**Hand-over after customer visit: microplate carrier for a bench shaker**

The customer builds heated orbital shakers for laboratories. Users change between plate types all day, so the customer wants a carrier that holds one microplate and comes off the shaker without tools. Volume is 1,500 a year.

**Shaker**
- 3 mm orbit diameter, up to 1,500 rpm, platform up to 100 °C.
- Heated top 99 x 70 mm. Each short end has a 0.8 mm land, then a 45° undercut 3 mm deep. This lies between cheeks 63.4 mm apart, 8 mm long and 1.5 mm below the top.
- Nothing may hang more than 12 mm below the top.
- Under the hood: 165 x 165 mm, and 80 mm high with a plate in.

**Plates**
- ANSI/SLAS footprint, 127.76 x 85.48 ±0.25 mm, 14 to 44 mm high, flanges 2.41, 6.10 or 7.62 mm.
- Deep-well plates weigh up to 0.3 kg full. Their 96 round wells are 7.8 mm outside at 9 mm pitch, with bottoms 1.8 mm above the plate's foot.
- Flat-bottomed plates weigh up to 0.1 kg.
- At full speed a plate must stay seated and shift less than 0.5 mm at its foot.
- With 1 ml per well, the contents should follow the platform with a time constant under 10 minutes.

**Handling**
- Carrier without plate: 850 g at most.
- Fitting to the shaker: 40 N at most. Release: one finger, 30 N at most, surviving a careless 80 N pull.
- Plate in or out: 20 N at most.
- The sides must be safe to grip with the platform at 100 °C.
- 10 ml spilled under the plate must not reach the shaker.
- Wiped with water or 70% ethanol.

**Maker**
A laboratory equipment builder. It assembles by hand at one bench and has no hard blanking dies for metal.

The designer's answer:

**What the shaking asks for**

A 3 mm orbit has a 1.5 mm radius. At 1,500 rpm (157 rad/s) that gives 157² x 0.0015 = 37 m/s². A 0.3 kg plate pushes sideways with 11 N. With a carrier of about 740 g, the whole load on the platform is 1.04 x 37 = 38 N, turning through every direction 25 times a second. The latch therefore needs a standing preload above 38 N.

**Getting heat to round wells**

The simplest carrier is one plastic tray, but its floor blocks the heat. 2.2 mm of polycarbonate over 110 x 74 mm resists with 0.0022 / (0.2 x 0.0081) = 1.36 K/W. A plate with 1 ml per well (96 g of water, about 75 g of plastic) holds about 545 J/K, so the floor alone costs 12 minutes. The floor has to be metal, and I mill it from aluminium 6061 as one thermal block. Its 96 x 60 mm heat face covers 83% of the platform and has no holes.

Round wells still hang 1.8 mm above a flat floor. That air passes only about 0.03 x 0.0081 / 0.0018 = 0.135 W/K, which means more than an hour. Cups milled into the block would cure this but shut out flat-bottomed plates. So the cups go into a loose aluminium adapter, 110 x 74 x 6 mm, which fits inside the plate's skirt and lifts out. Each cup is an 8 mm hemisphere with 2 mm of metal under it. The wells land while the plate's foot is still 0.2 mm above the floor. Two dowels locate the adapter with 0.2 mm play each way, so it follows plates of different size.

**Holding a plate that varies by half a millimetre**

A fixed nest that takes the largest plate rattles with the smallest. I leave 128.4 x 86.2 mm between ribs and push the plate against the left and front ribs with three spring clips, one at the right and two at the rear. Each is a hairpin of 0.35 mm strip, 12 mm wide. Its toe slopes 15° over the flange's top edge, so an estimated 5 N sideways also gives 5 x tan 15° = 1.3 N downward. It hooks over the 2.41 mm flange and holds taller ones by friction.

A 14 mm plate ends 4 mm below the rim. Cutouts in the front and rear rim open down to 8 mm above the floor, which leaves 6 mm of plate to pinch.

**Gripping the platform**

The undercuts suit wedges. Two fixed noses hook under the left end and two sprung heads under the right, each 1.2 mm deep on a 45° cone. A rigid cam could replace the springs, but a little wear would take away much of its preload. My two springs have 2.0 N/mm each, so 0.1 mm of wear loses 0.4 N.

Each spring is 1 mm wire, 6 mm mean diameter, 20 coils, compressed 13.6 mm when latched. Together they give 2 x 2.025 x 13.6 = 55 N, which leaves 17 N over the shaking load. The cones turn 55 N at each end into about 110 N of clamp on the heat faces, before friction.

The heads sit on a 3 mm stainless slide that reaches round three sides of the heat face and runs on three bronze bushes. Its slots allow 3.2 mm from the latched place; at 17° of lift, with the pivot's play deducted, the lever uses about 3 mm of this. The opening is then about 99.6 mm against a platform of 99, so the carrier lifts off level.

**Letting go with one finger**

A tab directly on the slide would need the springs' full 68 N at the end of the stroke, over twice the limit. A lever with a 57.5 mm finger arm and a 13 mm toe brings this down to 68 x 14.2 / 55 = 18 N at full lift, before friction. It lifts upwards, the way the carrier leaves; a lever pressed down would work against the removal. It lies in a recess at the front right corner, inside the footprint, with 9 mm for a fingertip beneath it.

The toe pushes 59 mm off the slide's centre. The couple, 68 x 59 N·mm, is taken by two bushes 114 mm apart with 35 N each. A light return spring keeps the lever down.

**Keeping spills in and fingers off**

The housing's nest wall stands on a silicone gasket round the floor and squeezes it from 2 to 1.6 mm. Inside that line the block has only blind holes. The pivot pin passes the nest wall, so it carries an O-ring. Beside the adapter the tray holds 32 cm² x 0.6 cm = 19 ml up to the adapter's top, less about 4 ml for the plate's skirt.

The skirt stands about 4 mm off the block at the short sides, and about 6 mm behind the deep end of the finger hollow. Under the right clip the block has an ear, which a straight skirt would clear by only about 1 mm, so the skirt bulges 3 mm there.

**Materials and processes at 1,500 a year**

- Housing: injection moulded in PC, which keeps its shape at 100 °C. Most walls are 1.5 to 2.2 mm with 1° to 2° of draft. Slides form the catch recesses in the rim and the pin bore.
- Lever: injection moulded in PA6-GF30, hollow and ribbed below.
- Block and adapter: milled in two set-ups each and anodised, so inside corners are round.
- Slide and clips: laser-cut, since there are no blanking dies. The clips are then formed.
- Noses and heads: one turned piece in hardened 420 stainless, used four times.
- Bushes and pin: turned. Gasket: cut on a steel-rule die.
- Bought: M3 screws with locking patches, seven inserts, two dowels and the O-ring. The springs are coiled to order.

**Order of assembly**

1. Lay the gasket on the block and screw on the clips.
2. Fit heads and springs to the slide and grease it. Pass its tongues through the block's forks, draw it back and drop its bar behind the heat face.
3. Screw on bushes and noses.
4. Melt the inserts into the housing. Place the lever, push the pin in by hand from the nest and lock it with a set screw. Add the return spring.
5. Lower the housing and tighten six screws from below.
6. Press the dowels into the adapter and lay it in.

**Check against the brief**

- Footprint: met, 149 + 3 = 152 mm with the bulge, by 147 mm, at the skirt's foot; the orbit adds 1.5 mm on every side, and the hood gives 165 x 165 mm. Height: met, 68 mm of 80 with a 44 mm plate.
- Depth below the platform's top: met, 10.2 mm at the skirt once fitted. Tilted 10° for hooking in, the left edge of a level skirt would dip to about 15 mm, which misses the 12 mm. The skirt therefore ends 4 mm higher at the left and for 20 mm along the front and rear: 15 - 4 = 11 mm at the edge, and 15 - 20 x sin 10° = 11.5 mm where its full depth begins. The hot noses reach 3 mm below the raised edge, so the grip test must include fingers curled under it.
- Mass: met, about 740 g of 850.
- Plate sizes: met cold, at most 128.01 x 85.73 mm in a nest of 128.4 x 86.2 mm. Polypropylene expands more than the PC nest, so the largest plate's room when hot has to be worked out.
- Plate staying seated: missed for a full deep-well plate, otherwise to be tested. The right clip's 5 N is less than the 11 N of a full deep-well plate, so that plate can move until cups and dowels stop it, for the smallest plate 0.43 mm along either side or 0.48 mm diagonally, and more at a corner if it turns. The dowels need less play and a wider spacing, to be worked out so that a turned plate stays under 0.5 mm and the smallest and largest still settle into the cups. The clips' hold-down is too small: toward the rear, 11 N at half the plate's height tips it about its outer wells with 11 x 18.7 = 206 N·mm, against 3 x 31.5 + 1.3 x 57.5 = 169 from its weight and the right clip, before friction. Firmer clips that still let the plate out under 20 N have to be worked out, then run at full speed. A 0.1 kg plate pushes with only 3.7 N.
- Carrier staying put: met along the platform, 55 N against 38. Crosswise it relies on friction, with 0.2 mm play to each cheek; to be tested.
- Heating: to be tested. I estimate 1.3 W/K, hence 545 / 1.3 = 420 s, or 7 minutes. The wells will probably settle at only about 90% of the block's rise over the room.
- Fitting force: met when greased, against 40 N. 60 N x tan(18.4° + 5.7°) = 27 N at the heads, or 23 N at the rim. Dry, I expect about 45 N, which misses.
- Release: about 22 N with greased friction, which meets the limit of 30 N. Dry, about 35 N misses it. The grease is a service item; its interval under daily wiping with ethanol has to be found before release.
- 80 N pull: to be tested hot. The toe gets 80 x 55 / 14.2 = 310 N, and its root sees about 75 MPa before any notch effect. That is close to the strength of hot PA6-GF30, so a thicker root has to be worked out first.
- Plate in and out: estimated 10 and 14 N; to be tested.
- Grip temperature: missed for the adapter, otherwise to be tested. The bulge gives the block's ear about 4 mm of air, as on the rest of the short sides. The clips, screwed to the hot block, stand 2 mm above the rim, so the test must include touching them. The adapter comes out as hot as the block, so it needs a plastic lifting tab at each end. The deep-well plate's skirt leaves about 6 mm there; a tab that fits into this, stays under the deck of a low plate and keeps fingertips off the hot metal has to be worked out.
- Spill: the tray has room for 10 ml; the seal is to be tested with water. The lever's window, outside the nest, is roofed but not sealed.
- Cleaning: ethanol on the PC round the inserts is to be tested.

The model that follows doesn't have the closer dowels, the firmer clips, the lever's thicker toe root and the lifting tabs yet. All four hold up its release: the tabs guard against burns, the root is to survive the 80 N pull, and the dowels and clips are to keep the plate within your limits.

design.py (build123d, millimetres) builds the pieces and their assembly, and ends with product, the parts list, where each made piece names the folder of its shop programs. Its other words: bodies: what moves as one, the first standing still; joins: how the copies of a body hold; joints: a tree, each at 0 in the pose drawn; loose: taken away before the rest moves; flexible: thin and springy; stops: copies that meet at the end of a range; followers: pushed along until they touch; springs: their two ends; order: each copy with the way it comes from, and how far; show: about six seconds of the product at work; prop: only held or worked on; bends: pressed aside as the other moves; part_of: the larger machine; carries: the load of its use; yearly: how many are made in a year; spec: the ratings, loads, sizes and flows of such a product; aside: pushed off its place meanwhile.

FILE: design.py
"""Microplate carrier for an orbital thermoshaker: a heat block in a moulded housing, with a lever-released wedge latch."""
from math import cos, radians, sin, tan

from build123d import *


# Deep-well plate: SBS plate (ANSI/SLAS 1 to 4), wells 96
PLATE_L, PLATE_W, PLATE_R, PLATE_H, PLATE_FLANGE = 127.76, 85.48, 3.18, 41, 2.41
DECK_L, DECK_W, DECK_CORNER, PLATE_WALL = 124.5, 82.3, 6, 1
WELL_PITCH, WELL_COLUMNS, WELL_ROWS, WELL_D, WELL_WALL, WELL_DEPTH = 9, 12, 8, 6.6, 0.6, 38.6
PLATE_RIB_X, PLATE_RIB_Y, PLATE_RIB_H = (-49.5, -22.5, 4.5, 31.5), (-22.5, 4.5, 31.5), 8

# Housing
DRAFT, SKIRT_DRAFT = 1, 2
WALL, RIM_WALL = 2.2, 1.75
BODY_L, BODY_W, BODY_R, LEDGE_Z, EDGE_R = 147, 145, 11.5, 32, 1
RAISED_L, RAISED_H = 20, 4  # the skirt's left end, which dips as the noses are hooked in
BULGE, BULGE_L, BULGE_W, BULGE_R, BULGE_Z = 3, 20, 40, 5, 28  # keeps the skirt 4 off the block's ear under the right clip
RIM_L, RIM_W, RIM_R, RIM_T, RIM_Z, RIM_EDGE_R = 140, 98, 7, 5, 42, 0.7
CUTOUT_L, CUTOUT_R = 69, 3  # at the ledge; its sides rise at 45 degrees
CATCH_W, CATCH_H, CATCH_DEPTH, CATCH_Z = 6.5, 3.2, 0.7, 37  # recess for a lid's catch
RECESS_X, RECESS_Y, RECESS_Z, RECESS_R = -2.5, -55.5, 23, 5
HOLLOW_X0, HOLLOW_X1, HOLLOW_Z = 31, 46, 14.5  # finger hollow under the lever
SLOT_W, SLOT_DEPTH, SLOT_R, SLOT_WALL = 14, 3.8, 0.8, 1.5  # rim notches for the clips, walled all the way down
NEST_L, NEST_W, FLOOR_Z = 128.4, 86.2, 24  # SBS nest, between the ribs
RIB_W, RIB_X, RIB_Y, RIB_REAR_X = 2, 57, 37, 41
DATUM_RIB, STOP_RIB = (11, 6), (9, 3)  # height and lead-in of the ribs that the clips press the plate against, and of those opposite
BOSSES = [(-49, -52), (-12, -50.3), (28, -50.3), (-60, 54.5), (0, 54.5), (60, 54.5)]  # none behind the finger hollow
BOSS_D, INSERT_D, INSERT_L = 7.5, 4, 6

# Lever, about its pivot
PIVOT_X, PIVOT_Z = 4.5, 27.5
LIFT = 17  # degrees
LEVER_T, LEVER_W = 8, 16.5
LEVER_WALL, LEVER_RIB, LEVER_RIB_X = 3, 1.5, (22, 38, 54)  # the first rib is the foot that it rests on
TOE_L, TOE_R, TOE_X, TOE_T, TOE_Y = 13, 10, 3.5, 4.5, -0.5  # arm that pushes the slide with its crowned face
TOE_FLAT, TOE_GUSSET, TOE_PLAY = 7, 7, 0.9  # the flat above the crown seats the return spring
PIN_D, PIN_L, PIN_GRIP, PIN_CHAMFER, PIN_FIT, PIN_PLAY = 4, 27, 15, 0.4, 0.1, 0.2  # it lies still in the housing, and the lever turns on it
GROOVE_D, GROOVE_W, GROOVE_Y, GROOVE_BOSS_Z = 3.4, 3.4, -51.5, 19  # for the set screw that keeps the pin
RING_BORE, RING_CORD, RING_GROOVE_W, RING_AT = 2.5, 1, 1.4, 2.4  # O-ring that seals the pin's end in the nest's wall
SADDLE_Y, SADDLE_W, SADDLE_H, SADDLE_PLAY = -66.5, 3.5, 0.8, 0.4  # second support of the pin, beyond the toe and inside the lever
RETURN = dict(wire=0.5, outer=4.6, active_coils=9, free_length=17, fitted_length=14)  # in a pocket under the recess
RETURN_Z, RETURN_WALL = 18.3, 1.4

# Thermal block: carries the plate and the latch, and lies on the shaker's heated platform
FLANGE_L, FLANGE_FRONT, FLANGE_REAR, FLANGE_T, FLANGE_R, SEAT_Z = 135, -47.5, 58, 6, 3, 21.8
EAR_W, EAR_EDGE, EAR_R, CLIP_EAR_W, CLIP_EAR_H = 9, 2.8, 6.5, 21, 3
PAD_L, PAD_W, PAD_R = 127.8, 85.6, 2  # nest floor
FACE_L, FACE_W, FACE_R, FACE_Z = 96, 60, 3, 10.2  # heat face; all but the hooks lie above it
STEP_L = 14  # seat of the noses
FORK_L, FORK_W, FORK_SLOT, FORK_Z = 6, 8, 3.6, 10.5  # two forks seat the thrust springs, and pass their tongues
POCKET_W, POCKET_DEPTH, POCKET_R, BAY_L, BAY_W, CUTTER_R = 9.4, 2, 1.6, 16, 13, 3.1
M3, M3_CLEAR, M3_BORE, M3_SINK, TAP_DEPTH, CLIP_TAP_DEPTH = 3, 3.4, 6, 6.72, 6.5, 4.4  # every thread is blind

# Gasket: lies round the nest floor, nearly flush with it; the nest's wall sinks into it until the bosses meet the block
GASKET_T, GASKET_SQUEEZE, GASKET_W, GASKET_WEB, GASKET_NOTCH, GASKET_R = 2, 0.4, 3.5, 3, 3.2, 1

# Well adapter: a cup for each round well bottom. It fits inside an SBS plate's skirt, and lifts out for flat-bottomed plates
ADAPTER_L, ADAPTER_W, ADAPTER_T, ADAPTER_R, CUP_D = 110, 74, 6, 3, 8
DOWEL_D, DOWEL_L, DOWEL_OUT, DOWEL_PRESS, DOWEL_X = 3, 8, 2.5, 0.02, 36  # loose in the floor, so that the cups follow the wells

# The shaker's platform, as far as it stands inside the skirt: at each end, between cheeks, a 45 degree undercut below a land
PLATFORM_L, PLATFORM_W, PLATFORM_LAND, UNDERCUT = 99, 70, 0.8, 3
CHEEK_L, CHEEK_PLAY, CHEEK_DROP = 8, 0.2, 1.5  # below the top, to clear the tilted carrier's guide bush
TILT = 10  # degrees between carrier and platform as the noses are hooked in

# Latch: two fixed noses hook under the platform's left end and two sprung heads under its right end. The slide then
# stands LATCHED off its stop, and the springs' 55 N wedge the heat faces together. The lever's toe pushes the slide
# back until all four pass the platform with 0.8 to spare
HOOK, LATCHED, STROKE = 1.2, 0.6, 3.8
SLIDE_T, SLIDE_PLAY, SIDE_GAP, WEB, BAR_W, BAR_R, TONGUE_W = 3, 0.3, 0.5, 3, 17.5, 8, 3
GUIDES = [(-56, -37.2, 0.2), (58.5, -11, 0.2), (58.5, 11, 0.6)]  # bronze bushes, and their play in the slide's slots: the last only holds it up
BUSH_D, BUSH_FLANGE_D, BUSH_FLANGE_T = 7, 11, 1.8
HEAD_Y, HEAD_D, NECK_D, HEAD_LAND, HEAD_GRIP = 24, 15, 10, 0.3, 5.2
HEAD_LEAD, HEAD_LEAD_L, HEAD_CHAMFER = 2, 6, 1.2  # the cone cocks the springs; the chamfer draws a misplaced carrier home
THRUST_Y, THRUST_ROOM = 43.5, 30.5  # room between a spring's seats, with the slide on its stop
THRUST = dict(wire=1, outer=7, active_coils=20, free_length=43.5, fitted_length=THRUST_ROOM - LATCHED)

# Plate clips: hairpins of spring strip, whose sloping toes bear on the top edge of the plate's flange and hold it down
CLIP_W, CLIP_T, CLIP_R, CLIP_H = 12, 0.35, 1.6, 22.2
CLIP_RIGHT_Y, CLIP_REAR_X = -26, 54  # one on the right, two at the rear
CLIP_FOOT, CLIP_TAIL, CLIP_LEG, CLIP_LEAN, CLIP_KNEE, CLIP_TOE = 9.5, 3.5, 14, 5, 20, 3
CLIP_BITE, CLIP_FREE = 0.2, 8  # preload, 5 N: the toe's reach into the flange, and the degrees that the hairpin opens beyond it

# Worked out
SLOPE = tan(radians(DRAFT))
WALL_Z = SEAT_Z + GASKET_T - GASKET_SQUEEZE  # foot of the nest's wall
FLANGE_Z = SEAT_Z - FLANGE_T
BUSH_H = SLIDE_T + SLIDE_PLAY
SLIDE_Z = FLANGE_Z - BUSH_H
FACE_H, BLOCK_H = FLANGE_Z - FACE_Z, FLOOR_Z - FACE_Z
LEVER_Y = -BODY_W / 2 + LEVER_W
LEVER_L = BODY_L / 2 - PIVOT_X
LEVER_GAP = TOE_L * sin(radians(LIFT)) + (TOE_R - TOE_X) * (1 - cos(radians(LIFT))) - STROKE  # free travel of the toe
PIN_Y = LEVER_Y - PIN_GRIP + PIN_L  # its end at the nest
PIN_GROOVES = [(RING_BORE, RING_GROOVE_W, RING_AT), (GROOVE_D, GROOVE_W, PIN_Y - GROOVE_Y)]
NOSE_X = HOOK - (PLATFORM_L + HEAD_D) / 2
HEAD_X = -NOSE_X - LATCHED
CREST_H = SLIDE_Z - FACE_Z + PLATFORM_LAND + HOOK
NECK_H = CREST_H - (HEAD_D - NECK_D) / 2
HEAD_H = CREST_H + HEAD_LAND + HEAD_LEAD_L + HEAD_CHAMFER
SPRING_Z = SLIDE_Z + SLIDE_T / 2
THRUST_X1 = FACE_L / 2
THRUST_X0 = THRUST_X1 - THRUST_ROOM
RETURN_X0, RETURN_Y = PIVOT_X + TOE_X + TOE_FLAT * SLOPE, LEVER_Y + TOE_Y - TOE_T / 2
RETURN_X1 = RETURN_X0 + RETURN["fitted_length"]
PLATE_X, PLATE_Y = (PLATE_L - NEST_L) / 2, (PLATE_W - NEST_W) / 2  # pushed against the left and front ribs
PLATE_Z = FLOOR_Z + ADAPTER_T - CUP_D / 2 - (PLATE_H - WELL_DEPTH - WELL_WALL)  # the wells bear in the cups before the skirt lands
CLIP_DROP = CLIP_H - CLIP_R - CLIP_T - CLIP_LEG - (PLATE_Z + PLATE_FLANGE - SEAT_Z)  # from the knee to the flange's top edge
CLIP_REACH = CLIP_FOOT - 2 * (CLIP_R + CLIP_T) - CLIP_LEG * sin(radians(CLIP_LEAN)) + CLIP_DROP * tan(radians(CLIP_KNEE - CLIP_LEAN)) + CLIP_BITE  # from the screw to the flange
CLIP_BENDS = [(90, CLIP_H - 2 * (CLIP_R + CLIP_T)), (180 - CLIP_LEAN, CLIP_LEG), (CLIP_KNEE, CLIP_TOE)]  # each angle, and the leg after it
CLIP_PLACES = [Location((PLATE_X + PLATE_L / 2 - CLIP_REACH, CLIP_RIGHT_Y)), *(Location((x, PLATE_Y + PLATE_W / 2 - CLIP_REACH), 90) for x in (CLIP_REAR_X, -CLIP_REAR_X))]
SLOT_PLACES = [Location((RIM_L / 2 - RIM_T, CLIP_RIGHT_Y)), *(Location((x, RIM_W / 2 - RIM_T), 90) for x in (CLIP_REAR_X, -CLIP_REAR_X))]
BAY_PLACES = [place * Pos(BAY_L / 2 - CLIP_TAIL - 1, 0) for place in CLIP_PLACES]
BUSHES = [(x, y) for x, y, _ in GUIDES]
HEADS, NOSES = ([(x, y) for y in (-HEAD_Y, HEAD_Y)] for x in (HEAD_X, NOSE_X))
DOWELS = [(PLATE_X + x, PLATE_Y) for x in (-DOWEL_X, DOWEL_X)]
LOW = (Align.CENTER, Align.CENTER, Align.MIN)


def drafted(length, width, radius, top, bottom, inset=0, angle=DRAFT):
    """A rounded box, sized at its top, that widens downward by the draft."""
    with BuildPart() as box:
        with BuildSketch(Plane.XY.offset(top)):
            RectangleRounded(length - 2 * inset, width - 2 * inset, radius - inset)
        extrude(amount=bottom - top, taper=-angle)
    return box.part


def cutout(grow=0):
    """The finger cutouts in the front and rear rim."""
    half, rise = CUTOUT_L / 2 + grow * tan(radians(22.5)), RIM_Z - LEDGE_Z + 3
    with BuildPart() as cut:
        with BuildSketch(Plane.XZ):
            Polygon((-half, LEDGE_Z - grow), (half, LEDGE_Z - grow), (half + rise, LEDGE_Z - grow + rise), (-half - rise, LEDGE_Z - grow + rise), align=None)
        extrude(amount=BODY_W / 2, both=True)
    return cut.part


def recess(grow=0):
    """The lever's recess and the finger hollow, round the front right corner."""
    top, right = RIM_Z, BODY_L
    with BuildPart() as cut:
        with BuildSketch(Plane.XZ) as side:
            Polygon((RECESS_X - (top - RECESS_Z) * SLOPE, top), (RECESS_X, RECESS_Z), (HOLLOW_X0, RECESS_Z), (HOLLOW_X1, HOLLOW_Z), (right, HOLLOW_Z), (right, top), align=None)
            fillet([v for v in side.vertices() if v.Y < LEDGE_Z and v.X < right], RECESS_R)
            offset(amount=grow)
        extrude(amount=BODY_W)
        split(bisect_by=Plane((0, RECESS_Y + grow, LEDGE_Z), z_dir=(0, -1, SLOPE)))
        fillet([e for e in cut.faces().sort_by(Axis.Y)[-1].edges() if e.center().Z < top - 1 and e.center().X < right - 1], EDGE_R + grow)
    return cut.part


def bulge(inset=0):
    """The skirt's bulge round the block's ear under the right clip."""
    with BuildPart() as box:
        with Locations((BODY_L / 2 + BULGE - BULGE_L / 2, CLIP_RIGHT_Y, 0)):
            add(drafted(BULGE_L, BULGE_W, BULGE_R, BULGE_Z - inset, 0, inset, SKIRT_DRAFT))
        fillet(box.edges().group_by(Axis.Z)[-1], EDGE_R)
    return box.part


def raised_end():
    """The cut that ends the skirt higher at the left; it runs out at 45 degrees."""
    edge = -BODY_L / 2 - LEDGE_Z * tan(radians(SKIRT_DRAFT))
    with BuildPart() as cut:
        with BuildSketch(Plane.XZ):
            Polygon((edge - 1, -1), (edge + RAISED_L + 1, -1), (edge + RAISED_L - RAISED_H, RAISED_H), (edge - 1, RAISED_H), align=None)
        extrude(amount=BODY_W, both=True)
    return cut.part


def housing_outside():
    """The housing as a solid: skirt, rim, nest, ribs and lever recess."""
    with BuildPart() as rim:
        add(drafted(RIM_L, RIM_W, RIM_R, RIM_Z, LEDGE_Z))
        add(cutout(), mode=Mode.SUBTRACT)
        fillet([e for e in rim.edges().filter_by(Axis.Y).group_by(Axis.Z)[-1] if abs(e.center().X) < RIM_L / 2 - RIM_R], CUTOUT_R)
        fillet(rim.edges().filter_by(Axis.X).group_by(Axis.Z)[-1], RIM_EDGE_R)
    with BuildPart() as body:
        add(drafted(BODY_L, BODY_W, BODY_R, LEDGE_Z, 0, angle=SKIRT_DRAFT))
        add(recess(), mode=Mode.SUBTRACT)
        fillet(body.edges(Select.NEW) + body.edges().group_by(Axis.Z)[-1], EDGE_R)
        add(rim.part)
        ledge = body.faces().filter_by(Plane.XY).group_by(Axis.Z)[-2][0]
        fillet([e for foot in ledge.inner_wires() for e in foot.edges()], EDGE_R)
        add(bulge())
        add(drafted(RIM_L, RIM_W, RIM_R, RIM_Z, WALL_Z, RIM_T, -DRAFT), mode=Mode.SUBTRACT)
        fillet(body.edges(Select.NEW).filter_by_position(Axis.Z, LEDGE_Z - 1, RIM_Z + 1), RIM_EDGE_R)
        with Locations(*SLOT_PLACES):
            add(drafted(2 * SLOT_DEPTH, SLOT_W, SLOT_R, RIM_Z, WALL_Z, angle=-DRAFT), mode=Mode.SUBTRACT)
        # locating ribs with a lead-in, two on each wall of the nest
        for angle, across, at, (height, lead) in ((0, NEST_L, RIB_Y, STOP_RIB), (90, NEST_W, RIB_REAR_X, STOP_RIB), (180, NEST_L, RIB_Y, DATUM_RIB), (270, NEST_W, RIB_X, DATUM_RIB)):
            face, back, lean = across / 2, across / 2 + 1, SLOPE / 2
            with BuildSketch(*[Plane(Rot(Z=angle) * Pos(Y=y) * Plane.XZ.location) for y in (-at, at)]):
                Polygon((face - (FLOOR_Z - WALL_Z) * lean, WALL_Z), (back, WALL_Z), (back, FLOOR_Z + height + lead), (face + height * lean, FLOOR_Z + height), align=None)
            extrude(amount=RIB_W / 2, both=True)
        # saddle for the pivot pin, on the recess's end wall
        with BuildSketch(Plane.XY.offset(PIVOT_Z + SADDLE_H)), Locations((PIVOT_X, SADDLE_Y)):
            Rectangle(PIVOT_X - RECESS_X + 1, SADDLE_W, align=(Align.MAX, Align.CENTER))
        extrude(amount=RECESS_Z - 1 - PIVOT_Z - SADDLE_H, taper=-DRAFT)
    return body.part


def housing_room():
    """The hollow underside, with its bosses, the return spring's pocket and the lever's window."""
    ceiling, way = LEDGE_Z - WALL, TOE_T + TOE_PLAY
    with BuildPart() as slit:
        add(drafted(RIM_L, RIM_W, RIM_R, RIM_Z - RIM_WALL, WALL_Z, RIM_WALL))
        add(cutout(WALL), mode=Mode.SUBTRACT)
    with BuildPart() as room:
        add(drafted(BODY_L, BODY_W, BODY_R, ceiling, 0, WALL, SKIRT_DRAFT))
        add(recess(WALL), mode=Mode.SUBTRACT)
        fillet(room.edges(Select.NEW) + room.edges().group_by(Axis.Z)[-1], EDGE_R)
        add(slit.part)
        add(bulge(WALL))
        # the nest's wall, unbroken round the clips' notches
        add(drafted(RIM_L, RIM_W, RIM_R, RIM_Z, WALL_Z, RIM_T - RIM_WALL, -DRAFT), mode=Mode.SUBTRACT)
        with Locations(*SLOT_PLACES):
            add(drafted(2 * SLOT_DEPTH, SLOT_W, SLOT_R, RIM_Z, WALL_Z, -SLOT_WALL, -DRAFT), mode=Mode.SUBTRACT)
        # seat of the pivot pin, between the recess and the nest
        with BuildSketch(Plane.XZ.offset(RIM_W / 2 - RIM_T)) as boss:
            with Locations((PIVOT_X, LEDGE_Z)):
                Trapezoid(PIN_D + 2 * WALL, LEDGE_Z - WALL_Z, 90 - DRAFT, rotation=180, align=(Align.CENTER, Align.MIN))
            fillet(boss.vertices().group_by(Axis.Y)[0], PIN_D / 2 + EDGE_R)
        extrude(amount=-RECESS_Y - RIM_W / 2 + RIM_T, mode=Mode.SUBTRACT)
        # bosses for the block's screws and for the pin's set screw
        for places, foot, top in ((BOSSES, SEAT_Z, ceiling), ([(PIVOT_X, GROOVE_Y)], GROOVE_BOSS_Z, PIVOT_Z - 1)):
            with Locations(*[(x, y, foot) for x, y in places]):
                Cone(BOSS_D / 2, BOSS_D / 2 + (top - foot) * SLOPE, top - foot, align=LOW, mode=Mode.SUBTRACT)
                Cone(INSERT_D / 2, INSERT_D / 2 - 0.6 * (top - foot) * SLOPE, top - foot, align=LOW)
        # pocket for the return spring; the slide's arm closes it from below
        with BuildSketch(Plane.XY.offset(RECESS_Z)), Locations((RETURN_X1 + RETURN_WALL, RETURN_Y)):
            Rectangle(RETURN["fitted_length"], way + 2 * RETURN_WALL, align=(Align.MAX, Align.CENTER))
        extrude(amount=FLANGE_Z - RECESS_Z, taper=DRAFT, mode=Mode.SUBTRACT)
        with BuildSketch(Plane.XY.offset(RECESS_Z - WALL)), Locations((RETURN_X1, RETURN_Y)):
            Rectangle(RETURN["fitted_length"], way, align=(Align.MAX, Align.CENTER))
        extrude(amount=FLANGE_Z - RECESS_Z, taper=-DRAFT)
        # window for the toe, roofed by the lever
        with BuildSketch(Plane.XY.offset(RECESS_Z + WALL)), Locations((PIVOT_X + TOE_GUSSET, RETURN_Y)):
            RectangleRounded(TOE_GUSSET + LEVER_T / 2 + TOE_PLAY / 2, way - 0.2, 0.5, align=(Align.MAX, Align.CENTER))
        extrude(amount=-2.5 * WALL, taper=-DRAFT)
    return room.part


def catches():
    """The two recesses in the rim's short sides, reaching out past the skirt."""
    with BuildPart() as cut:
        with BuildSketch(Plane.YZ.offset(RIM_L / 2 + (RIM_Z - CATCH_Z) * SLOPE - CATCH_DEPTH)):
            with Locations((0, CATCH_Z)):
                RectangleRounded(CATCH_W, CATCH_H, 1)
        extrude(amount=BODY_L / 4, taper=-DRAFT)
        mirror(about=Plane.YZ)
    return cut.part


def pivot_bore():
    """The pivot pin's seat, from the nest out through the saddle."""
    with BuildPart() as cut:
        with BuildSketch(Plane.XZ.offset(NEST_W / 2)):
            with Locations((PIVOT_X, PIVOT_Z)):
                Circle((PIN_D + PIN_FIT) / 2)
        extrude(amount=BODY_W / 2)
    return cut.part


def make_housing():
    with BuildPart() as housing:
        add(housing_outside())
        add([housing_room(), catches(), pivot_bore(), raised_end()], mode=Mode.SUBTRACT)
    return housing.part


def pin_socket(length=PIN_GRIP):
    """The lever's blind bearing on the pivot pin."""
    with BuildPart() as cut:
        with BuildSketch(Plane.XZ.offset(PIN_GRIP)):
            Circle((PIN_D + PIN_PLAY) / 2)
        extrude(amount=-length)
    return cut.part


def make_lever():
    """Origin on the pivot, in the lever's rear face."""
    half, parting = LEVER_T / 2, LEVER_T / 2 - EDGE_R
    back = 0.3 - half
    with BuildPart() as toe:
        with BuildSketch(Plane.XZ.offset(-TOE_Y)):
            with BuildLine():
                crown = JernArc((TOE_X, -TOE_L), (-SLOPE, -1), TOE_R, -LIFT - 3)
                Polyline(crown @ 1, (back + 1.5 * TOE_L * SLOPE, (crown @ 1).Y), (back, half / 2), (TOE_GUSSET + LEVER_T * SLOPE, half / 2),
                         (TOE_GUSSET, -half), (TOE_X + TOE_FLAT * SLOPE, TOE_FLAT - TOE_L), crown @ 0)
            make_face()
        extrude(amount=TOE_T)
        draft(toe.faces().filter_by(Axis.Y), Plane.XY.offset(half / 2), -DRAFT)
    with BuildPart() as lever:
        with BuildSketch(Plane.XY.offset(parting)) as plan:
            with Locations((-half, 0)):
                Rectangle(LEVER_L + half, LEVER_W, align=(Align.MIN, Align.MAX))
            fillet(plan.vertices().group_by(Axis.X)[-1].sort_by(Axis.Y)[0], BODY_R)
        extrude(amount=EDGE_R)
        fillet(lever.edges().group_by(Axis.Z)[-1], EDGE_R - 0.01)
        extrude(plan.sketch, amount=-half - parting, taper=DRAFT)
        fillet(lever.edges().group_by(Axis.Z)[0].sort_by(Axis.X)[0], half)
        # hollow underside, with cross ribs
        with BuildSketch(Plane.XY.offset(-half)) as pockets:
            offset(plan.sketch_local, -LEVER_WALL)
            Rectangle(LEVER_T, 2 * LEVER_W, mode=Mode.SUBTRACT)
            with Locations(*[(x, 0) for x in LEVER_RIB_X]):
                Rectangle(LEVER_RIB, 2 * LEVER_W, mode=Mode.SUBTRACT)
            fillet([v for v in pockets.vertices() if v.X < LEVER_RIB_X[-1] + LEVER_RIB or v.Y > -2 * LEVER_WALL], 0.8)
        extrude(amount=LEVER_T - LEVER_WALL, taper=DRAFT, mode=Mode.SUBTRACT)
        fillet(lever.edges().filter_by_position(Axis.Z, half - LEVER_WALL - 0.01, half - LEVER_WALL + 0.01).filter_by(Plane.XY), 0.4)
        with Locations((LEVER_RIB_X[0], -LEVER_W / 2, RECESS_Z - PIVOT_Z)):
            Box(LEVER_RIB, LEVER_W / 2, PIVOT_Z - half - RECESS_Z, align=LOW)
        add(toe.part)
        # slot for the housing's saddle
        with BuildSketch(Plane.XY.offset(PIN_D / 2 + SADDLE_PLAY)), Locations((PIN_D / 2 + SADDLE_PLAY, SADDLE_Y - LEVER_Y)):
            Rectangle(LEVER_T, SADDLE_W + 2 * SADDLE_PLAY, align=(Align.MAX, Align.CENTER))
        extrude(amount=-LEVER_T, taper=-DRAFT, mode=Mode.SUBTRACT)
        add(pin_socket(), mode=Mode.SUBTRACT)
    return lever.part


def make_pivot_pin():
    """Origin on its end at the nest."""
    with BuildPart() as pin:
        Cylinder(PIN_D / 2, PIN_L, align=LOW)
        chamfer(pin.edges().filter_by(GeomType.CIRCLE), PIN_CHAMFER)
        with BuildSketch(Plane.XZ):
            for d, width, at in PIN_GROOVES:
                with Locations((d / 2, at)):
                    Rectangle(PIN_D, width, align=(Align.MIN, Align.CENTER))
        revolve(mode=Mode.SUBTRACT)
    return pin.part


def flange_plan():
    """The block's outline, with ears for the front screws and under the right clip's notch."""
    with BuildSketch() as plan:
        with Locations((0, FLANGE_FRONT)):
            RectangleRounded(FLANGE_L, FLANGE_REAR - FLANGE_FRONT, FLANGE_R, align=(Align.CENTER, Align.MIN))
        corners = [v.center() for v in plan.vertices()]
        ears = [(Location((x, FLANGE_FRONT), 180), EAR_W, FLANGE_FRONT - y + EAR_EDGE, 45) for x, y in BOSSES if y < 0]
        for place, width, reach, angle in (*ears, (Location((FLANGE_L / 2, CLIP_RIGHT_Y), -90), CLIP_EAR_W, CLIP_EAR_H, 30)):
            with Locations(place):
                Trapezoid(width + 2 * reach / tan(radians(angle)), reach, angle, align=(Align.CENTER, Align.MIN))
        fillet([v for v in plan.vertices() if v.center() not in corners], EAR_R)
    return plan.sketch


def make_block():
    """Origin in the middle of the heat face."""
    seat, step = SEAT_Z - FACE_Z, SLIDE_Z - FACE_Z
    forks = [(THRUST_X1, y) for y in (-THRUST_Y, THRUST_Y)]
    with BuildPart() as block:
        with BuildSketch():
            RectangleRounded(FACE_L, FACE_W, FACE_R)
        extrude(amount=step)
        with BuildSketch(Plane.XY.offset(step)), Locations((-STEP_L / 2, 0)):
            RectangleRounded(FACE_L + STEP_L, FACE_W, FACE_R)
        extrude(amount=BUSH_H)
        with BuildSketch(Plane.XY.offset(FACE_H)):
            add(flange_plan())
        extrude(amount=FLANGE_T)
        # nest floor, with a bay for each clip's foot
        with BuildSketch(Plane.XY.offset(seat)):
            RectangleRounded(PAD_L, PAD_W, PAD_R)
            with Locations(*BAY_PLACES):
                RectangleRounded(BAY_L, BAY_W, CUTTER_R, mode=Mode.SUBTRACT)
        extrude(amount=FLOOR_Z - SEAT_Z)
        # forks and pockets for the thrust springs
        with BuildSketch(Plane.XY.offset(FACE_H)), Locations(*forks):
            Rectangle(FORK_L, FORK_W, align=(Align.MIN, Align.CENTER))
            Rectangle(FORK_L, FORK_SLOT, align=(Align.MIN, Align.CENTER), mode=Mode.SUBTRACT)
        extrude(amount=FORK_Z - FLANGE_Z)
        with BuildSketch(Plane.XY.offset(FACE_H)), Locations(*forks):
            RectangleRounded(THRUST_ROOM + POCKET_R, POCKET_W, POCKET_R, align=(Align.MAX, Align.CENTER))
        extrude(amount=POCKET_DEPTH, mode=Mode.SUBTRACT)
        for places, d, foot, top in ((BOSSES, M3_CLEAR, 0, seat), (BUSHES, M3, 0, FACE_H + TAP_DEPTH), (NOSES, M3, 0, step + TAP_DEPTH),
                                     (CLIP_PLACES, M3, seat - CLIP_TAP_DEPTH, seat), (DOWELS, M3_CLEAR, BLOCK_H - DOWEL_D, BLOCK_H)):
            with BuildSketch(Plane.XY.offset(foot)), Locations(*places):
                Circle(d / 2)
            extrude(amount=top - foot, mode=Mode.SUBTRACT)
    return block.part


def make_gasket():
    """A frame round the nest floor that steps out behind each clip; drawn at its free thickness."""
    with BuildPart() as gasket:
        with BuildSketch() as outer:
            Rectangle(PAD_L + 2 * GASKET_W, PAD_W + 2 * GASKET_W)
            with Locations(*SLOT_PLACES):
                Rectangle(2 * (GASKET_NOTCH + GASKET_WEB), BAY_W + 2 * GASKET_WEB)
            fillet(outer.vertices(), GASKET_R)
        extrude(amount=GASKET_T)
        with BuildSketch() as inner:
            Rectangle(PAD_L, PAD_W)
            with Locations(*SLOT_PLACES):
                Rectangle(2 * GASKET_NOTCH, BAY_W)
            fillet(inner.vertices(), GASKET_R)
        extrude(amount=GASKET_T, mode=Mode.SUBTRACT)
    return gasket.part


def make_adapter():
    """Origin in the middle of its underside."""
    with BuildPart() as adapter:
        with BuildSketch():
            RectangleRounded(ADAPTER_L, ADAPTER_W, ADAPTER_R)
            with GridLocations(2 * DOWEL_X, 0, 2, 1):
                Circle((DOWEL_D - DOWEL_PRESS) / 2, mode=Mode.SUBTRACT)
        extrude(amount=ADAPTER_T)
        with Locations((0, 0, ADAPTER_T)), GridLocations(WELL_PITCH, WELL_PITCH, WELL_COLUMNS, WELL_ROWS):
            Sphere(CUP_D / 2, mode=Mode.SUBTRACT)
    return adapter.part


def make_slide():
    """A bar for the heads, with a rail on each side of the heat face; origin under the middle of the block."""
    guide_x, guide_y, play = GUIDES[0]
    inner, narrow = FACE_W / 2 + SIDE_GAP, THRUST_Y - FORK_W / 2 - SIDE_GAP
    wide, root = (BUSH_D + play) / 2 + WEB - guide_y, THRUST_Y + THRUST["outer"] / 2
    bar, back, end = FACE_L / 2, FACE_L / 2 + BAR_W, guide_x - STROKE - BUSH_D / 2 - WEB
    toe, arm = PIVOT_X + TOE_X + LEVER_GAP, RETURN_Y - TOE_T
    with BuildPart() as slide:
        with BuildSketch() as plan:
            Polygon((end, -inner), (end, -wide), (toe, -wide), (toe, arm), (THRUST_X0, arm), (THRUST_X0, -narrow), (back, -narrow), (back, narrow),
                    (THRUST_X0, narrow), (THRUST_X0, root), (toe, root), (toe, inner), (bar, inner), (bar, -inner), align=None)
            fillet(plan.vertices().group_by(Axis.X)[-1], BAR_R)
            fillet([v for v in plan.vertices() if v.X < toe + 0.1 or abs(v.X - bar) < 0.1 or v.Y < -root], SLIDE_T / 2)
            fillet([v for v in plan.vertices() if abs(v.X - THRUST_X0) < 0.1 and abs(v.Y) < root + 0.1], SIDE_GAP)
            # tongues that carry the thrust springs over their whole free length
            with Locations((THRUST_X0, -THRUST_Y), (THRUST_X0, THRUST_Y)):
                Rectangle(THRUST["free_length"], TONGUE_W, align=(Align.MIN, Align.CENTER))
            # slots for the bushes; their left ends stop the stroke
            for x, y, play in GUIDES:
                with Locations((x - STROKE - BUSH_D / 2, y)):
                    SlotOverall(BUSH_D + STROKE + SIDE_GAP, BUSH_D + play, align=(Align.MIN, Align.CENTER), mode=Mode.SUBTRACT)
            with Locations(*HEADS):
                Circle(M3 / 2, mode=Mode.SUBTRACT)
        extrude(amount=SLIDE_T)
    return slide.part


def make_bush():
    """Guides the slide, and holds it up by its flange; origin on its seat."""
    with BuildPart() as bush:
        Cylinder(BUSH_D / 2, BUSH_H, align=(Align.CENTER, Align.CENTER, Align.MAX))
        with Locations(Location((0, 0, -BUSH_H - BUSH_FLANGE_T))):
            Cylinder(BUSH_FLANGE_D / 2, BUSH_FLANGE_T, align=LOW)
        with Locations(Location((0, 0, -BUSH_H - BUSH_FLANGE_T), (180, 0, 0))):
            CounterSinkHole(M3_CLEAR / 2, M3_SINK / 2, counter_sink_angle=90)
    return bush.part


def make_thrust_head():
    """A 45 degree cone that hooks under the platform, and a lead-in cone below it; origin on its seat. Also the fixed nose."""
    neck, crest, lead = NECK_D / 2, HEAD_D / 2, HEAD_D / 2 - HEAD_LEAD
    with BuildPart() as head:
        with BuildSketch(Plane.XZ):
            Polygon((0, 0), (0, -HEAD_H), (lead - HEAD_CHAMFER, -HEAD_H), (lead, HEAD_CHAMFER - HEAD_H), (crest, -CREST_H - HEAD_LAND), (crest, -CREST_H),
                    (neck, -NECK_H), (neck, 0), align=None)
        revolve()
        with Locations(Plane.XY.offset(-HEAD_H).rotated((180, 0, 0)).location):
            CounterBoreHole(M3_CLEAR / 2, M3_BORE / 2, HEAD_H - HEAD_GRIP)
    return head.part


def make_clip():
    """Foot, upright, hairpin, inner leg, knee and toe; origin under its screw, +x away from the plate."""
    r = CLIP_R + CLIP_T / 2
    with BuildPart() as clip:
        with BuildSketch(Plane.XZ):
            with BuildLine():
                run = Line((-CLIP_TAIL, CLIP_T / 2), (CLIP_FOOT - CLIP_R - CLIP_T, CLIP_T / 2))
                for angle, length in CLIP_BENDS:
                    bend = JernArc(run @ 1, run % 1, r, angle)
                    run = Line(bend @ 1, bend @ 1 + (bend % 1) * length)
            trace(line_width=CLIP_T)
        extrude(amount=CLIP_W / 2, both=True)
        Cylinder(M3_CLEAR / 2, 2 * CLIP_T, align=LOW, mode=Mode.SUBTRACT)
    return clip.part


def make_tube(outer, bore, length):
    with BuildPart() as tube:
        with BuildSketch():
            Circle(outer / 2)
            Circle(bore / 2, mode=Mode.SUBTRACT)
        extrude(amount=length)
    return tube.part


def make_thrust_spring():
    return make_tube(THRUST["outer"], THRUST["outer"] - 2 * THRUST["wire"], THRUST["fitted_length"])


def make_return_spring():
    return make_tube(RETURN["outer"], RETURN["outer"] - 2 * RETURN["wire"], RETURN["fitted_length"])


def make_screw(d, length, head_d, head_h, key, button=False):
    """ISO 4762 cap screw, or ISO 7380 button head screw."""
    with BuildPart() as screw:
        Cylinder(head_d / 2, head_h, align=LOW)
        fillet(screw.edges().sort_by(Axis.Z)[-1], head_h * (0.85 if button else 0.1))
        with BuildSketch(Plane.XY.offset(head_h)):
            RegularPolygon(key / 2, 6, major_radius=False)
        extrude(amount=-head_h * 0.55, mode=Mode.SUBTRACT)
        Cylinder(d / 2, length, align=(Align.CENTER, Align.CENTER, Align.MAX))
    return screw.part


def make_sunk_screw(d, length, head_d, key):
    """ISO 10642 countersunk screw, or ISO 4026 set screw if the head is no wider than the thread."""
    with BuildPart() as screw:
        Cylinder(d / 2, length, align=(Align.CENTER, Align.CENTER, Align.MAX))
        if head_d > d:
            Cone(d / 2, head_d / 2, (head_d - d) / 2, align=(Align.CENTER, Align.CENTER, Align.MAX))
        with BuildSketch():
            RegularPolygon(key / 2, 6, major_radius=False)
        extrude(amount=-d / 2, mode=Mode.SUBTRACT)
    return screw.part


def make_ring():
    with BuildPart() as ring:
        Torus((RING_BORE + RING_CORD) / 2, RING_CORD / 2)
    return ring.part


def make_dowel():
    """ISO 2338 dowel pin."""
    with BuildPart() as dowel:
        Cylinder(DOWEL_D / 2, DOWEL_L, align=LOW)
        chamfer(dowel.edges().filter_by(GeomType.CIRCLE), 0.3)
    return dowel.part


def make_microplate():
    """96 round-bottomed wells under a deck with one cut corner."""
    straight = WELL_DEPTH - WELL_D / 2 - PLATE_WALL
    with BuildPart() as well:
        with BuildSketch(Plane.XZ):
            for d, mode in ((WELL_D + 2 * WELL_WALL, Mode.ADD), (WELL_D, Mode.SUBTRACT)):
                SlotCenterToCenter(2 * straight, d, rotation=90, mode=mode)
            Rectangle(WELL_PITCH, PLATE_H, align=(Align.MIN, Align.MAX), mode=Mode.INTERSECT)
        revolve()
    with BuildPart() as plate:
        with BuildSketch():
            RectangleRounded(PLATE_L, PLATE_W, PLATE_R)
        extrude(amount=PLATE_FLANGE)
        with BuildSketch(Plane.XY.offset(PLATE_FLANGE)) as deck:
            Rectangle(DECK_L, DECK_W)
            chamfer(deck.vertices().group_by(Axis.X)[0].sort_by(Axis.Y)[0], DECK_CORNER)
        extrude(amount=PLATE_H - PLATE_FLANGE)
        with BuildSketch():
            offset(deck.sketch_local, -PLATE_WALL)
        extrude(amount=PLATE_H - PLATE_WALL, mode=Mode.SUBTRACT)
        with BuildSketch(Plane.XY.offset(PLATE_H)):
            with Locations(*[(way * x, -way * (DECK_W - PLATE_WALL + WELL_PITCH * WELL_ROWS) / 4) for x in PLATE_RIB_X for way in (1, -1)]):
                Rectangle(WELL_WALL, (DECK_W - PLATE_WALL - WELL_PITCH * WELL_ROWS) / 2)
            with Locations(*[(-way * (DECK_L - PLATE_WALL + WELL_PITCH * WELL_COLUMNS) / 4, way * y) for y in PLATE_RIB_Y for way in (1, -1)]):
                Rectangle((DECK_L - PLATE_WALL - WELL_PITCH * WELL_COLUMNS) / 2, WELL_WALL)
        extrude(amount=-PLATE_RIB_H)
        with Locations((0, 0, PLATE_H - PLATE_WALL)), GridLocations(WELL_PITCH, WELL_PITCH, WELL_COLUMNS, WELL_ROWS):
            Cylinder(WELL_D / 2, PLATE_WALL, align=LOW, mode=Mode.SUBTRACT)
            add(well.part)
    return plate.part


def make_platform():
    """Origin in the middle of its heated top."""
    end, foot = PLATFORM_L / 2, PLATFORM_L / 2 - UNDERCUT
    with BuildPart() as platform:
        with Locations((0, 0, -FACE_Z)):
            Box(PLATFORM_L, PLATFORM_W, FACE_Z, align=LOW)
            Box(PLATFORM_L + 2 * CHEEK_L, PLATFORM_W, FACE_Z - CHEEK_DROP, align=LOW)
        with BuildSketch(Plane.XZ):
            Polygon((end, 0), (end, -PLATFORM_LAND), (foot, -PLATFORM_LAND - UNDERCUT), (foot, -FACE_Z), (end + CHEEK_L, -FACE_Z), (end + CHEEK_L, 0), align=None)
            mirror(about=Plane.YZ)
        extrude(amount=HEAD_Y + HEAD_D / 2 + CHEEK_PLAY, both=True, mode=Mode.SUBTRACT)
    return platform.part


if __name__ == "__main__":
    clip, head, bush, thrust_spring = make_clip(), make_thrust_head(), make_bush(), make_thrust_spring()
    insert, dowel = make_tube(INSERT_D, M3, -INSERT_L), make_dowel()
    long_screw, head_screw, clip_screw = make_screw(M3, 10, 5.5, 3, 2.5), make_screw(M3, 8, 5.5, 3, 2.5), make_screw(M3, 4, 5.7, 1.65, 2, True)
    guide_screw, set_screw = make_sunk_screw(M3, 10, M3_SINK, 2), make_sunk_screw(M3, INSERT_L, M3, 1.5)
    up, along_x = Rot(X=180), Rot(Y=90)
    assembly = Compound(children=[
        make_housing(),  # Housing-1
        Pos(PIVOT_X, LEVER_Y, PIVOT_Z) * make_lever(),  # Lever-1
        Pos(PIVOT_X, PIN_Y, PIVOT_Z) * Rot(X=90) * make_pivot_pin(),  # Pivot pin-1
        Pos(PIVOT_X, PIN_Y - RING_AT, PIVOT_Z) * Rot(X=90) * make_ring(),  # O-ring-1
        Pos(PIVOT_X, GROOVE_Y, PIVOT_Z - GROOVE_D / 2 - INSERT_L) * up * set_screw,  # Set screw-1
        Pos(Z=FACE_Z) * make_block(),  # Thermal block-1
        Pos(Z=SEAT_Z) * make_gasket(),  # Gasket-1
        Pos(PLATE_X, PLATE_Y, FLOOR_Z) * make_adapter(),  # Well adapter-1
        *[Pos(x, y, FLOOR_Z - DOWEL_OUT) * dowel for x, y in DOWELS],  # Dowel
        Pos(LATCHED, 0, SLIDE_Z) * make_slide(),  # Thrust slide-1
        *[Pos(x, y, SLIDE_Z) * head for x, y in NOSES],  # Wedge nose
        *[Pos(x + LATCHED, y, SLIDE_Z) * head for x, y in HEADS],  # Thrust head
        *[Pos(THRUST_X0 + LATCHED, y, SPRING_Z) * along_x * thrust_spring for y in (-THRUST_Y, THRUST_Y)],  # Thrust spring
        Pos(RETURN_X0, RETURN_Y, RETURN_Z) * along_x * make_return_spring(),  # Return spring-1
        *[Pos(Z=SEAT_Z) * place * clip for place in CLIP_PLACES],  # Plate clip
        *[Pos(Z=SEAT_Z + CLIP_T) * place * clip_screw for place in CLIP_PLACES],  # Clip screw
        *[Pos(x + LATCHED, y, SLIDE_Z - HEAD_GRIP) * up * head_screw for x, y in HEADS],  # Head screw
        *[Pos(x, y, SLIDE_Z - HEAD_GRIP) * up * long_screw for x, y in NOSES],  # Nose screw
        *[Pos(x, y, FLANGE_Z) * bush for x, y in BUSHES],  # Guide bush
        *[Pos(x, y, SLIDE_Z - BUSH_FLANGE_T) * up * guide_screw for x, y in BUSHES],  # Guide screw
        *[Pos(place) * up * insert for place in (*((x, y, SEAT_Z) for x, y in BOSSES), (PIVOT_X, GROOVE_Y, GROOVE_BOSS_Z))],  # Insert
        *[Pos(x, y, FLANGE_Z) * up * long_screw for x, y in BOSSES],  # Housing screw
        Pos(PLATE_X, PLATE_Y, PLATE_Z) * make_microplate(),  # Microplate-1
        Pos(Z=FACE_Z) * make_platform(),  # Shaker platform-1
    ])


def copies(name, count):
    return [f"{name}-{n + 1}" for n in range(count)]


ABOVE, BELOW = [0, 0, 1], [0, 0, -1]
INSERTS = copies("Insert", len(BOSSES) + 1)
SLIDING = ["Thrust slide-1", *copies("Thrust head", 2), *copies("Head screw", 2)]
HEAD_PAIRS = [[name, "Shaker platform-1"] for name in copies("Thrust head", 2)]
CLIP_PAIRS = [[name, "Microplate-1"] for name in copies("Plate clip", 3)]
PLATE_GRIP = [PLATE_X, PLATE_Y, PLATE_Z + PLATE_H - PLATE_WALL]  # between the fingers, on the long sides
LEVER_GRIP = [BODY_L / 2 - BODY_R, -BODY_W / 2 + 1, PIVOT_Z - LEVER_T / 2]
NOSE_CREST = [NOSE_X + HEAD_D / 2, 0, SLIDE_Z - CREST_H]  # the line that the hooked carrier swings about
product = {
    "name": "Microplate carrier for a thermoshaker",
    "yearly": 1500,
    "part_of": "orbital thermoshaker",
    "pieces": {
        "Housing": {"folder": "housing", "material": "PC", "finish": "#eeeef2 plastic"},
        "Lever": {"folder": "lever", "material": "PA6-GF30", "finish": "#3a3b3d plastic"},
        "Pivot pin": {"folder": "pivot_pin", "material": "stainless steel 17-4PH", "finish": "stainless steel"},
        "Thermal block": {"folder": "thermal_block", "material": "aluminium 6061-T6", "finish": "dark grey anodised aluminium"},
        "Well adapter": {"folder": "well_adapter", "material": "aluminium 6061-T6", "finish": "dark grey anodised aluminium"},
        "Gasket": {"folder": "gasket", "material": "silicone", "finish": "dark grey rubber"},  # 30 Shore A
        # the slide's slots, tongues and toe face, and the four cones, are greased with PTFE grease for 150 C
        "Thrust slide": {"folder": "thrust_slide", "material": "stainless steel 304", "finish": "stainless steel"},
        "Guide bush": {"folder": "guide_bush", "material": "phosphor bronze", "finish": "bronze"},
        "Wedge nose": {"folder": "thrust_head", "material": "stainless steel 420", "finish": "stainless steel"},
        "Thrust head": {"folder": "thrust_head", "material": "stainless steel 420", "finish": "stainless steel"},
        "Thrust spring": {"folder": "thrust_spring", "material": "stainless steel 304", "finish": "stainless steel"},
        "Return spring": {"folder": "return_spring", "material": "stainless steel 304", "finish": "stainless steel"},
        "Plate clip": {"folder": "plate_clip", "material": "stainless spring steel 301", "finish": "stainless steel", "flexible": True},
        # every screw is A2 stainless with a nylon locking patch (DIN 267-28) against the shaking; named by its plain standard
        "Clip screw": {"bought": "ISO7380 M3x4", "finish": "stainless steel"},
        "Head screw": {"bought": "ISO4762 M3x8", "finish": "stainless steel"},
        "Nose screw": {"bought": "ISO4762 M3x10", "finish": "stainless steel"},
        "Guide screw": {"bought": "ISO10642 M3x10", "finish": "stainless steel"},
        "Set screw": {"bought": "ISO4026 M3x6", "finish": "stainless steel"},
        "Housing screw": {"bought": "ISO4762 M3x10", "finish": "stainless steel"},
        "Insert": {"bought": "INSERT M3x6"},
        "O-ring": {"bought": "ORING 2.5x1", "material": "rubber EPDM", "finish": "black rubber"},
        "Dowel": {"bought": "ISO2338 3x8", "finish": "stainless steel"},
        "Microplate": {"bought": "deep-well plate 96 x 1 ml", "material": "PP medical", "finish": "clear", "grams": 75, "prop": True},
        "Shaker platform": {"bought": "thermoshaker platform 99 x 70", "material": "aluminium 6061-T6", "finish": "anodised aluminium", "prop": True},
    },
    "bodies": {
        "frame": ["Housing-1", "Thermal block-1"],
        "lever": ["Lever-1"],
        "slide": SLIDING,
        "plate": ["Microplate-1"],
        "platform": ["Shaker platform-1"],
    },
    "joins": [
        *[[name, "Housing-1", "press"] for name in INSERTS],
        *[[name, "Well adapter-1", "press"] for name in copies("Dowel", 2)],
        ["Well adapter-1", "Thermal block-1", "rests"],
    ],
    "joints": [
        {"name": "lever", "type": "hinge", "on": "frame", "moves": "lever", "at": [PIVOT_X, LEVER_Y, PIVOT_Z], "axis": [0, -1, 0], "range": [0, LIFT]},
        {"name": "latch", "type": "slide", "on": "frame", "moves": "slide", "at": [*BUSHES[0], SPRING_Z], "axis": [1, 0, 0], "range": [-LATCHED, STROKE - LATCHED]},
        {"name": "plate", "type": "slide", "on": "frame", "moves": "plate", "at": [PLATE_X, PLATE_Y, PLATE_Z], "axis": ABOVE, "range": [0, 40], "loose": True},
        {"name": "platform", "type": "hinge", "on": "frame", "moves": "platform", "at": NOSE_CREST, "axis": [0, 1, 0], "range": [0, TILT], "loose": True},
    ],
    # the springs push the slide home until the heads meet the platform or its arm meets the toe
    "followers": [
        {"joint": "latch", "between": ["Thrust head-1", "Shaker platform-1"], "toward": -1},
        {"joint": "latch", "between": ["Thrust slide-1", "Lever-1"], "toward": -1},
    ],
    "stops": [
        {"joint": "lever", "at": 0, "between": ["Lever-1", "Housing-1"]},
        {"joint": "latch", "at": -LATCHED, "between": ["Thrust slide-1", "Thermal block-1"]},
        {"joint": "latch", "at": STROKE - LATCHED, "between": ["Thrust slide-1", "Guide bush-1"]},
        {"joint": "platform", "at": 0, "between": ["Shaker platform-1", "Thermal block-1"]},
    ],
    "bends": CLIP_PAIRS,
    "springs": [
        *[{"copy": name, "from": ["slide", [THRUST_X0 + LATCHED, y, SPRING_Z]], "to": ["frame", [THRUST_X1, y, SPRING_Z]]} for name, y in zip(copies("Thrust spring", 2), (-THRUST_Y, THRUST_Y))],
        {"copy": "Return spring-1", "from": ["lever", [RETURN_X0, RETURN_Y, RETURN_Z]], "to": ["frame", [RETURN_X1, RETURN_Y, RETURN_Z]]},
    ],
    "order": [
        {"put": ["Thermal block-1"]},
        {"put": ["Gasket-1"], "from": ABOVE, "travel": 10},
        {"put": copies("Plate clip", 3), "from": ABOVE, "travel": 10},
        {"put": copies("Clip screw", 3), "from": ABOVE, "travel": 30},
        {"group": "latch", "steps": [
            {"put": ["Thrust slide-1"]},
            {"put": copies("Thrust head", 2), "from": BELOW, "travel": 10},
            {"put": copies("Head screw", 2), "from": BELOW, "travel": 20},
            {"put": copies("Thrust spring", 2), "from": [1, 0, 0], "travel": 50},
        ]},
        # with its tongues in the forks, the slide is drawn back by hand until its bar drops behind the heat face, which then holds it
        {"put": ["@latch"], "from": BELOW, "travel": 20},
        {"put": copies("Guide bush", 3), "from": BELOW, "travel": 15},
        {"put": copies("Guide screw", 3), "from": BELOW, "travel": 20},
        {"put": copies("Wedge nose", 2), "from": BELOW, "travel": 15},
        {"put": copies("Nose screw", 2), "from": BELOW, "travel": 20},
        {"group": "cover", "steps": [
            {"put": ["Housing-1"]},
            {"put": INSERTS, "from": BELOW, "travel": 30},
            {"put": ["Lever-1"], "from": ABOVE, "travel": 35},
            {"group": "pivot", "steps": [{"put": ["Pivot pin-1"]}, {"put": ["O-ring-1"], "from": [0, 1, 0], "travel": 5}]},
            {"put": ["@pivot"], "path": [[0, PIN_L + 5, 0], [0, 0, 25]]},
            {"put": ["Set screw-1"], "from": BELOW, "travel": 30},
            {"put": ["Return spring-1"], "from": BELOW, "travel": 25},
        ]},
        {"put": ["@cover"], "from": ABOVE, "travel": 50},
        {"put": copies("Housing screw", len(BOSSES)), "from": BELOW, "travel": 30},
        {"group": "adapter", "steps": [{"put": ["Well adapter-1"]}, {"put": copies("Dowel", 2), "from": BELOW, "travel": 10}]},
        {"put": ["@adapter"], "from": ABOVE, "travel": 30},
        # level, with the latch held open
        {"put": ["Shaker platform-1"], "path": [[1.6, 0, -1.6], [0, 0, -15]], "aside": {name: [STROKE - LATCHED, 0, 0] for name in SLIDING}},
        {"put": ["Microplate-1"], "from": ABOVE, "travel": 30},
    ],
    "show": [
        {"move": {"plate": 40}, "seconds": 1.5},
        {"move": {"plate": 0}, "seconds": 1.5},
        {"move": {"lever": LIFT}, "seconds": 1.5},
        {"move": {"lever": 0}, "seconds": 1.5},
    ],
    "carries": [{"on": ["Thermal block-1"], "newtons": 3}],
    "spec": {
        "size": [152, 147, 44],
        "grams": 740,
        "mates": [["Thermal block-1", "SBS nest"], ["Microplate-1", "wells 96"]],
        "wetted": ["Microplate-1"],
        "meets": ["water", "ethanol"],
        "range_c": [4, 100],
        "rpm": 1500,
        "work": [{"drive": "lever", "by": "finger", "out": "latch", "travel": STROKE}],
        "loads": [{"joint": "lever", "newtons": 80}, {"on": "Microplate-1", "newtons": 11, "way": [1, 0, 0], "at": [0, 0, PLATE_Z + PLATE_H / 2]}],
        "acts": [
            # the noses are hooked in first; seen from the carrier, the platform's right end is pushed up past the heads
            {"act": "press the carrier onto the shaker", "joint": "platform", "from": TILT, "to": 0, "grip": "Shaker platform-1", "at": [40, 0, 0], "hold": "Housing-1",
             "by": [*copies("Thrust spring", 2), *HEAD_PAIRS], "curve": [[TILT, 0], [4.3, 0], [4.1, 31], [1.4, 31], [1.3, 7], [0.8, 6], [0.7, -50], [0, -47]], "source": "worked"},
            {"act": "plate in nest", "joint": "plate", "from": 25, "to": 0, "grip": "Microplate-1", "at": PLATE_GRIP, "hold": "Housing-1",
             "by": CLIP_PAIRS, "curve": [[25, -0.7], [14, -0.7], [9, 7], [3.8, 10], [1.3, 8], [1, 3], [0, 3]], "source": "worked"},
            {"act": "plate out of nest", "joint": "plate", "from": 0, "to": 25, "grip": "Microplate-1", "at": PLATE_GRIP, "hold": "Housing-1",
             "by": CLIP_PAIRS, "curve": [[0, 12], [1, 14], [1.3, 10], [3.8, 9], [9, 4], [14, 0.7], [25, 0.7]], "source": "worked"},
            # on the shaker: the toe meets the latched slide at 4 degrees, and the heads are free at 9; the thumb on the rim steadies the carrier
            {"act": "lift the release lever", "joint": "lever", "from": 0, "to": LIFT, "grip": "Lever-1", "at": LEVER_GRIP, "hold": "Housing-1",
             "by": [*copies("Thrust spring", 2), "Return spring-1", ["Lever-1", "Thrust slide-1"]], "curve": [[0, 0.5], [3.7, 0.6], [4.2, 16], [9, 18], [LIFT, 22]], "source": "worked"},
            # level, with the lever held up
            {"act": "lift", "mate": "thermoshaker platform", "grip": "Housing-1", "at": [BODY_L / 2, 0, LEDGE_Z / 2], "hold": "bench",
             "by": ["weight"], "curve": [[0, 0], [1, 8], [30, 8]], "source": "worked"},
        ],
    },
}
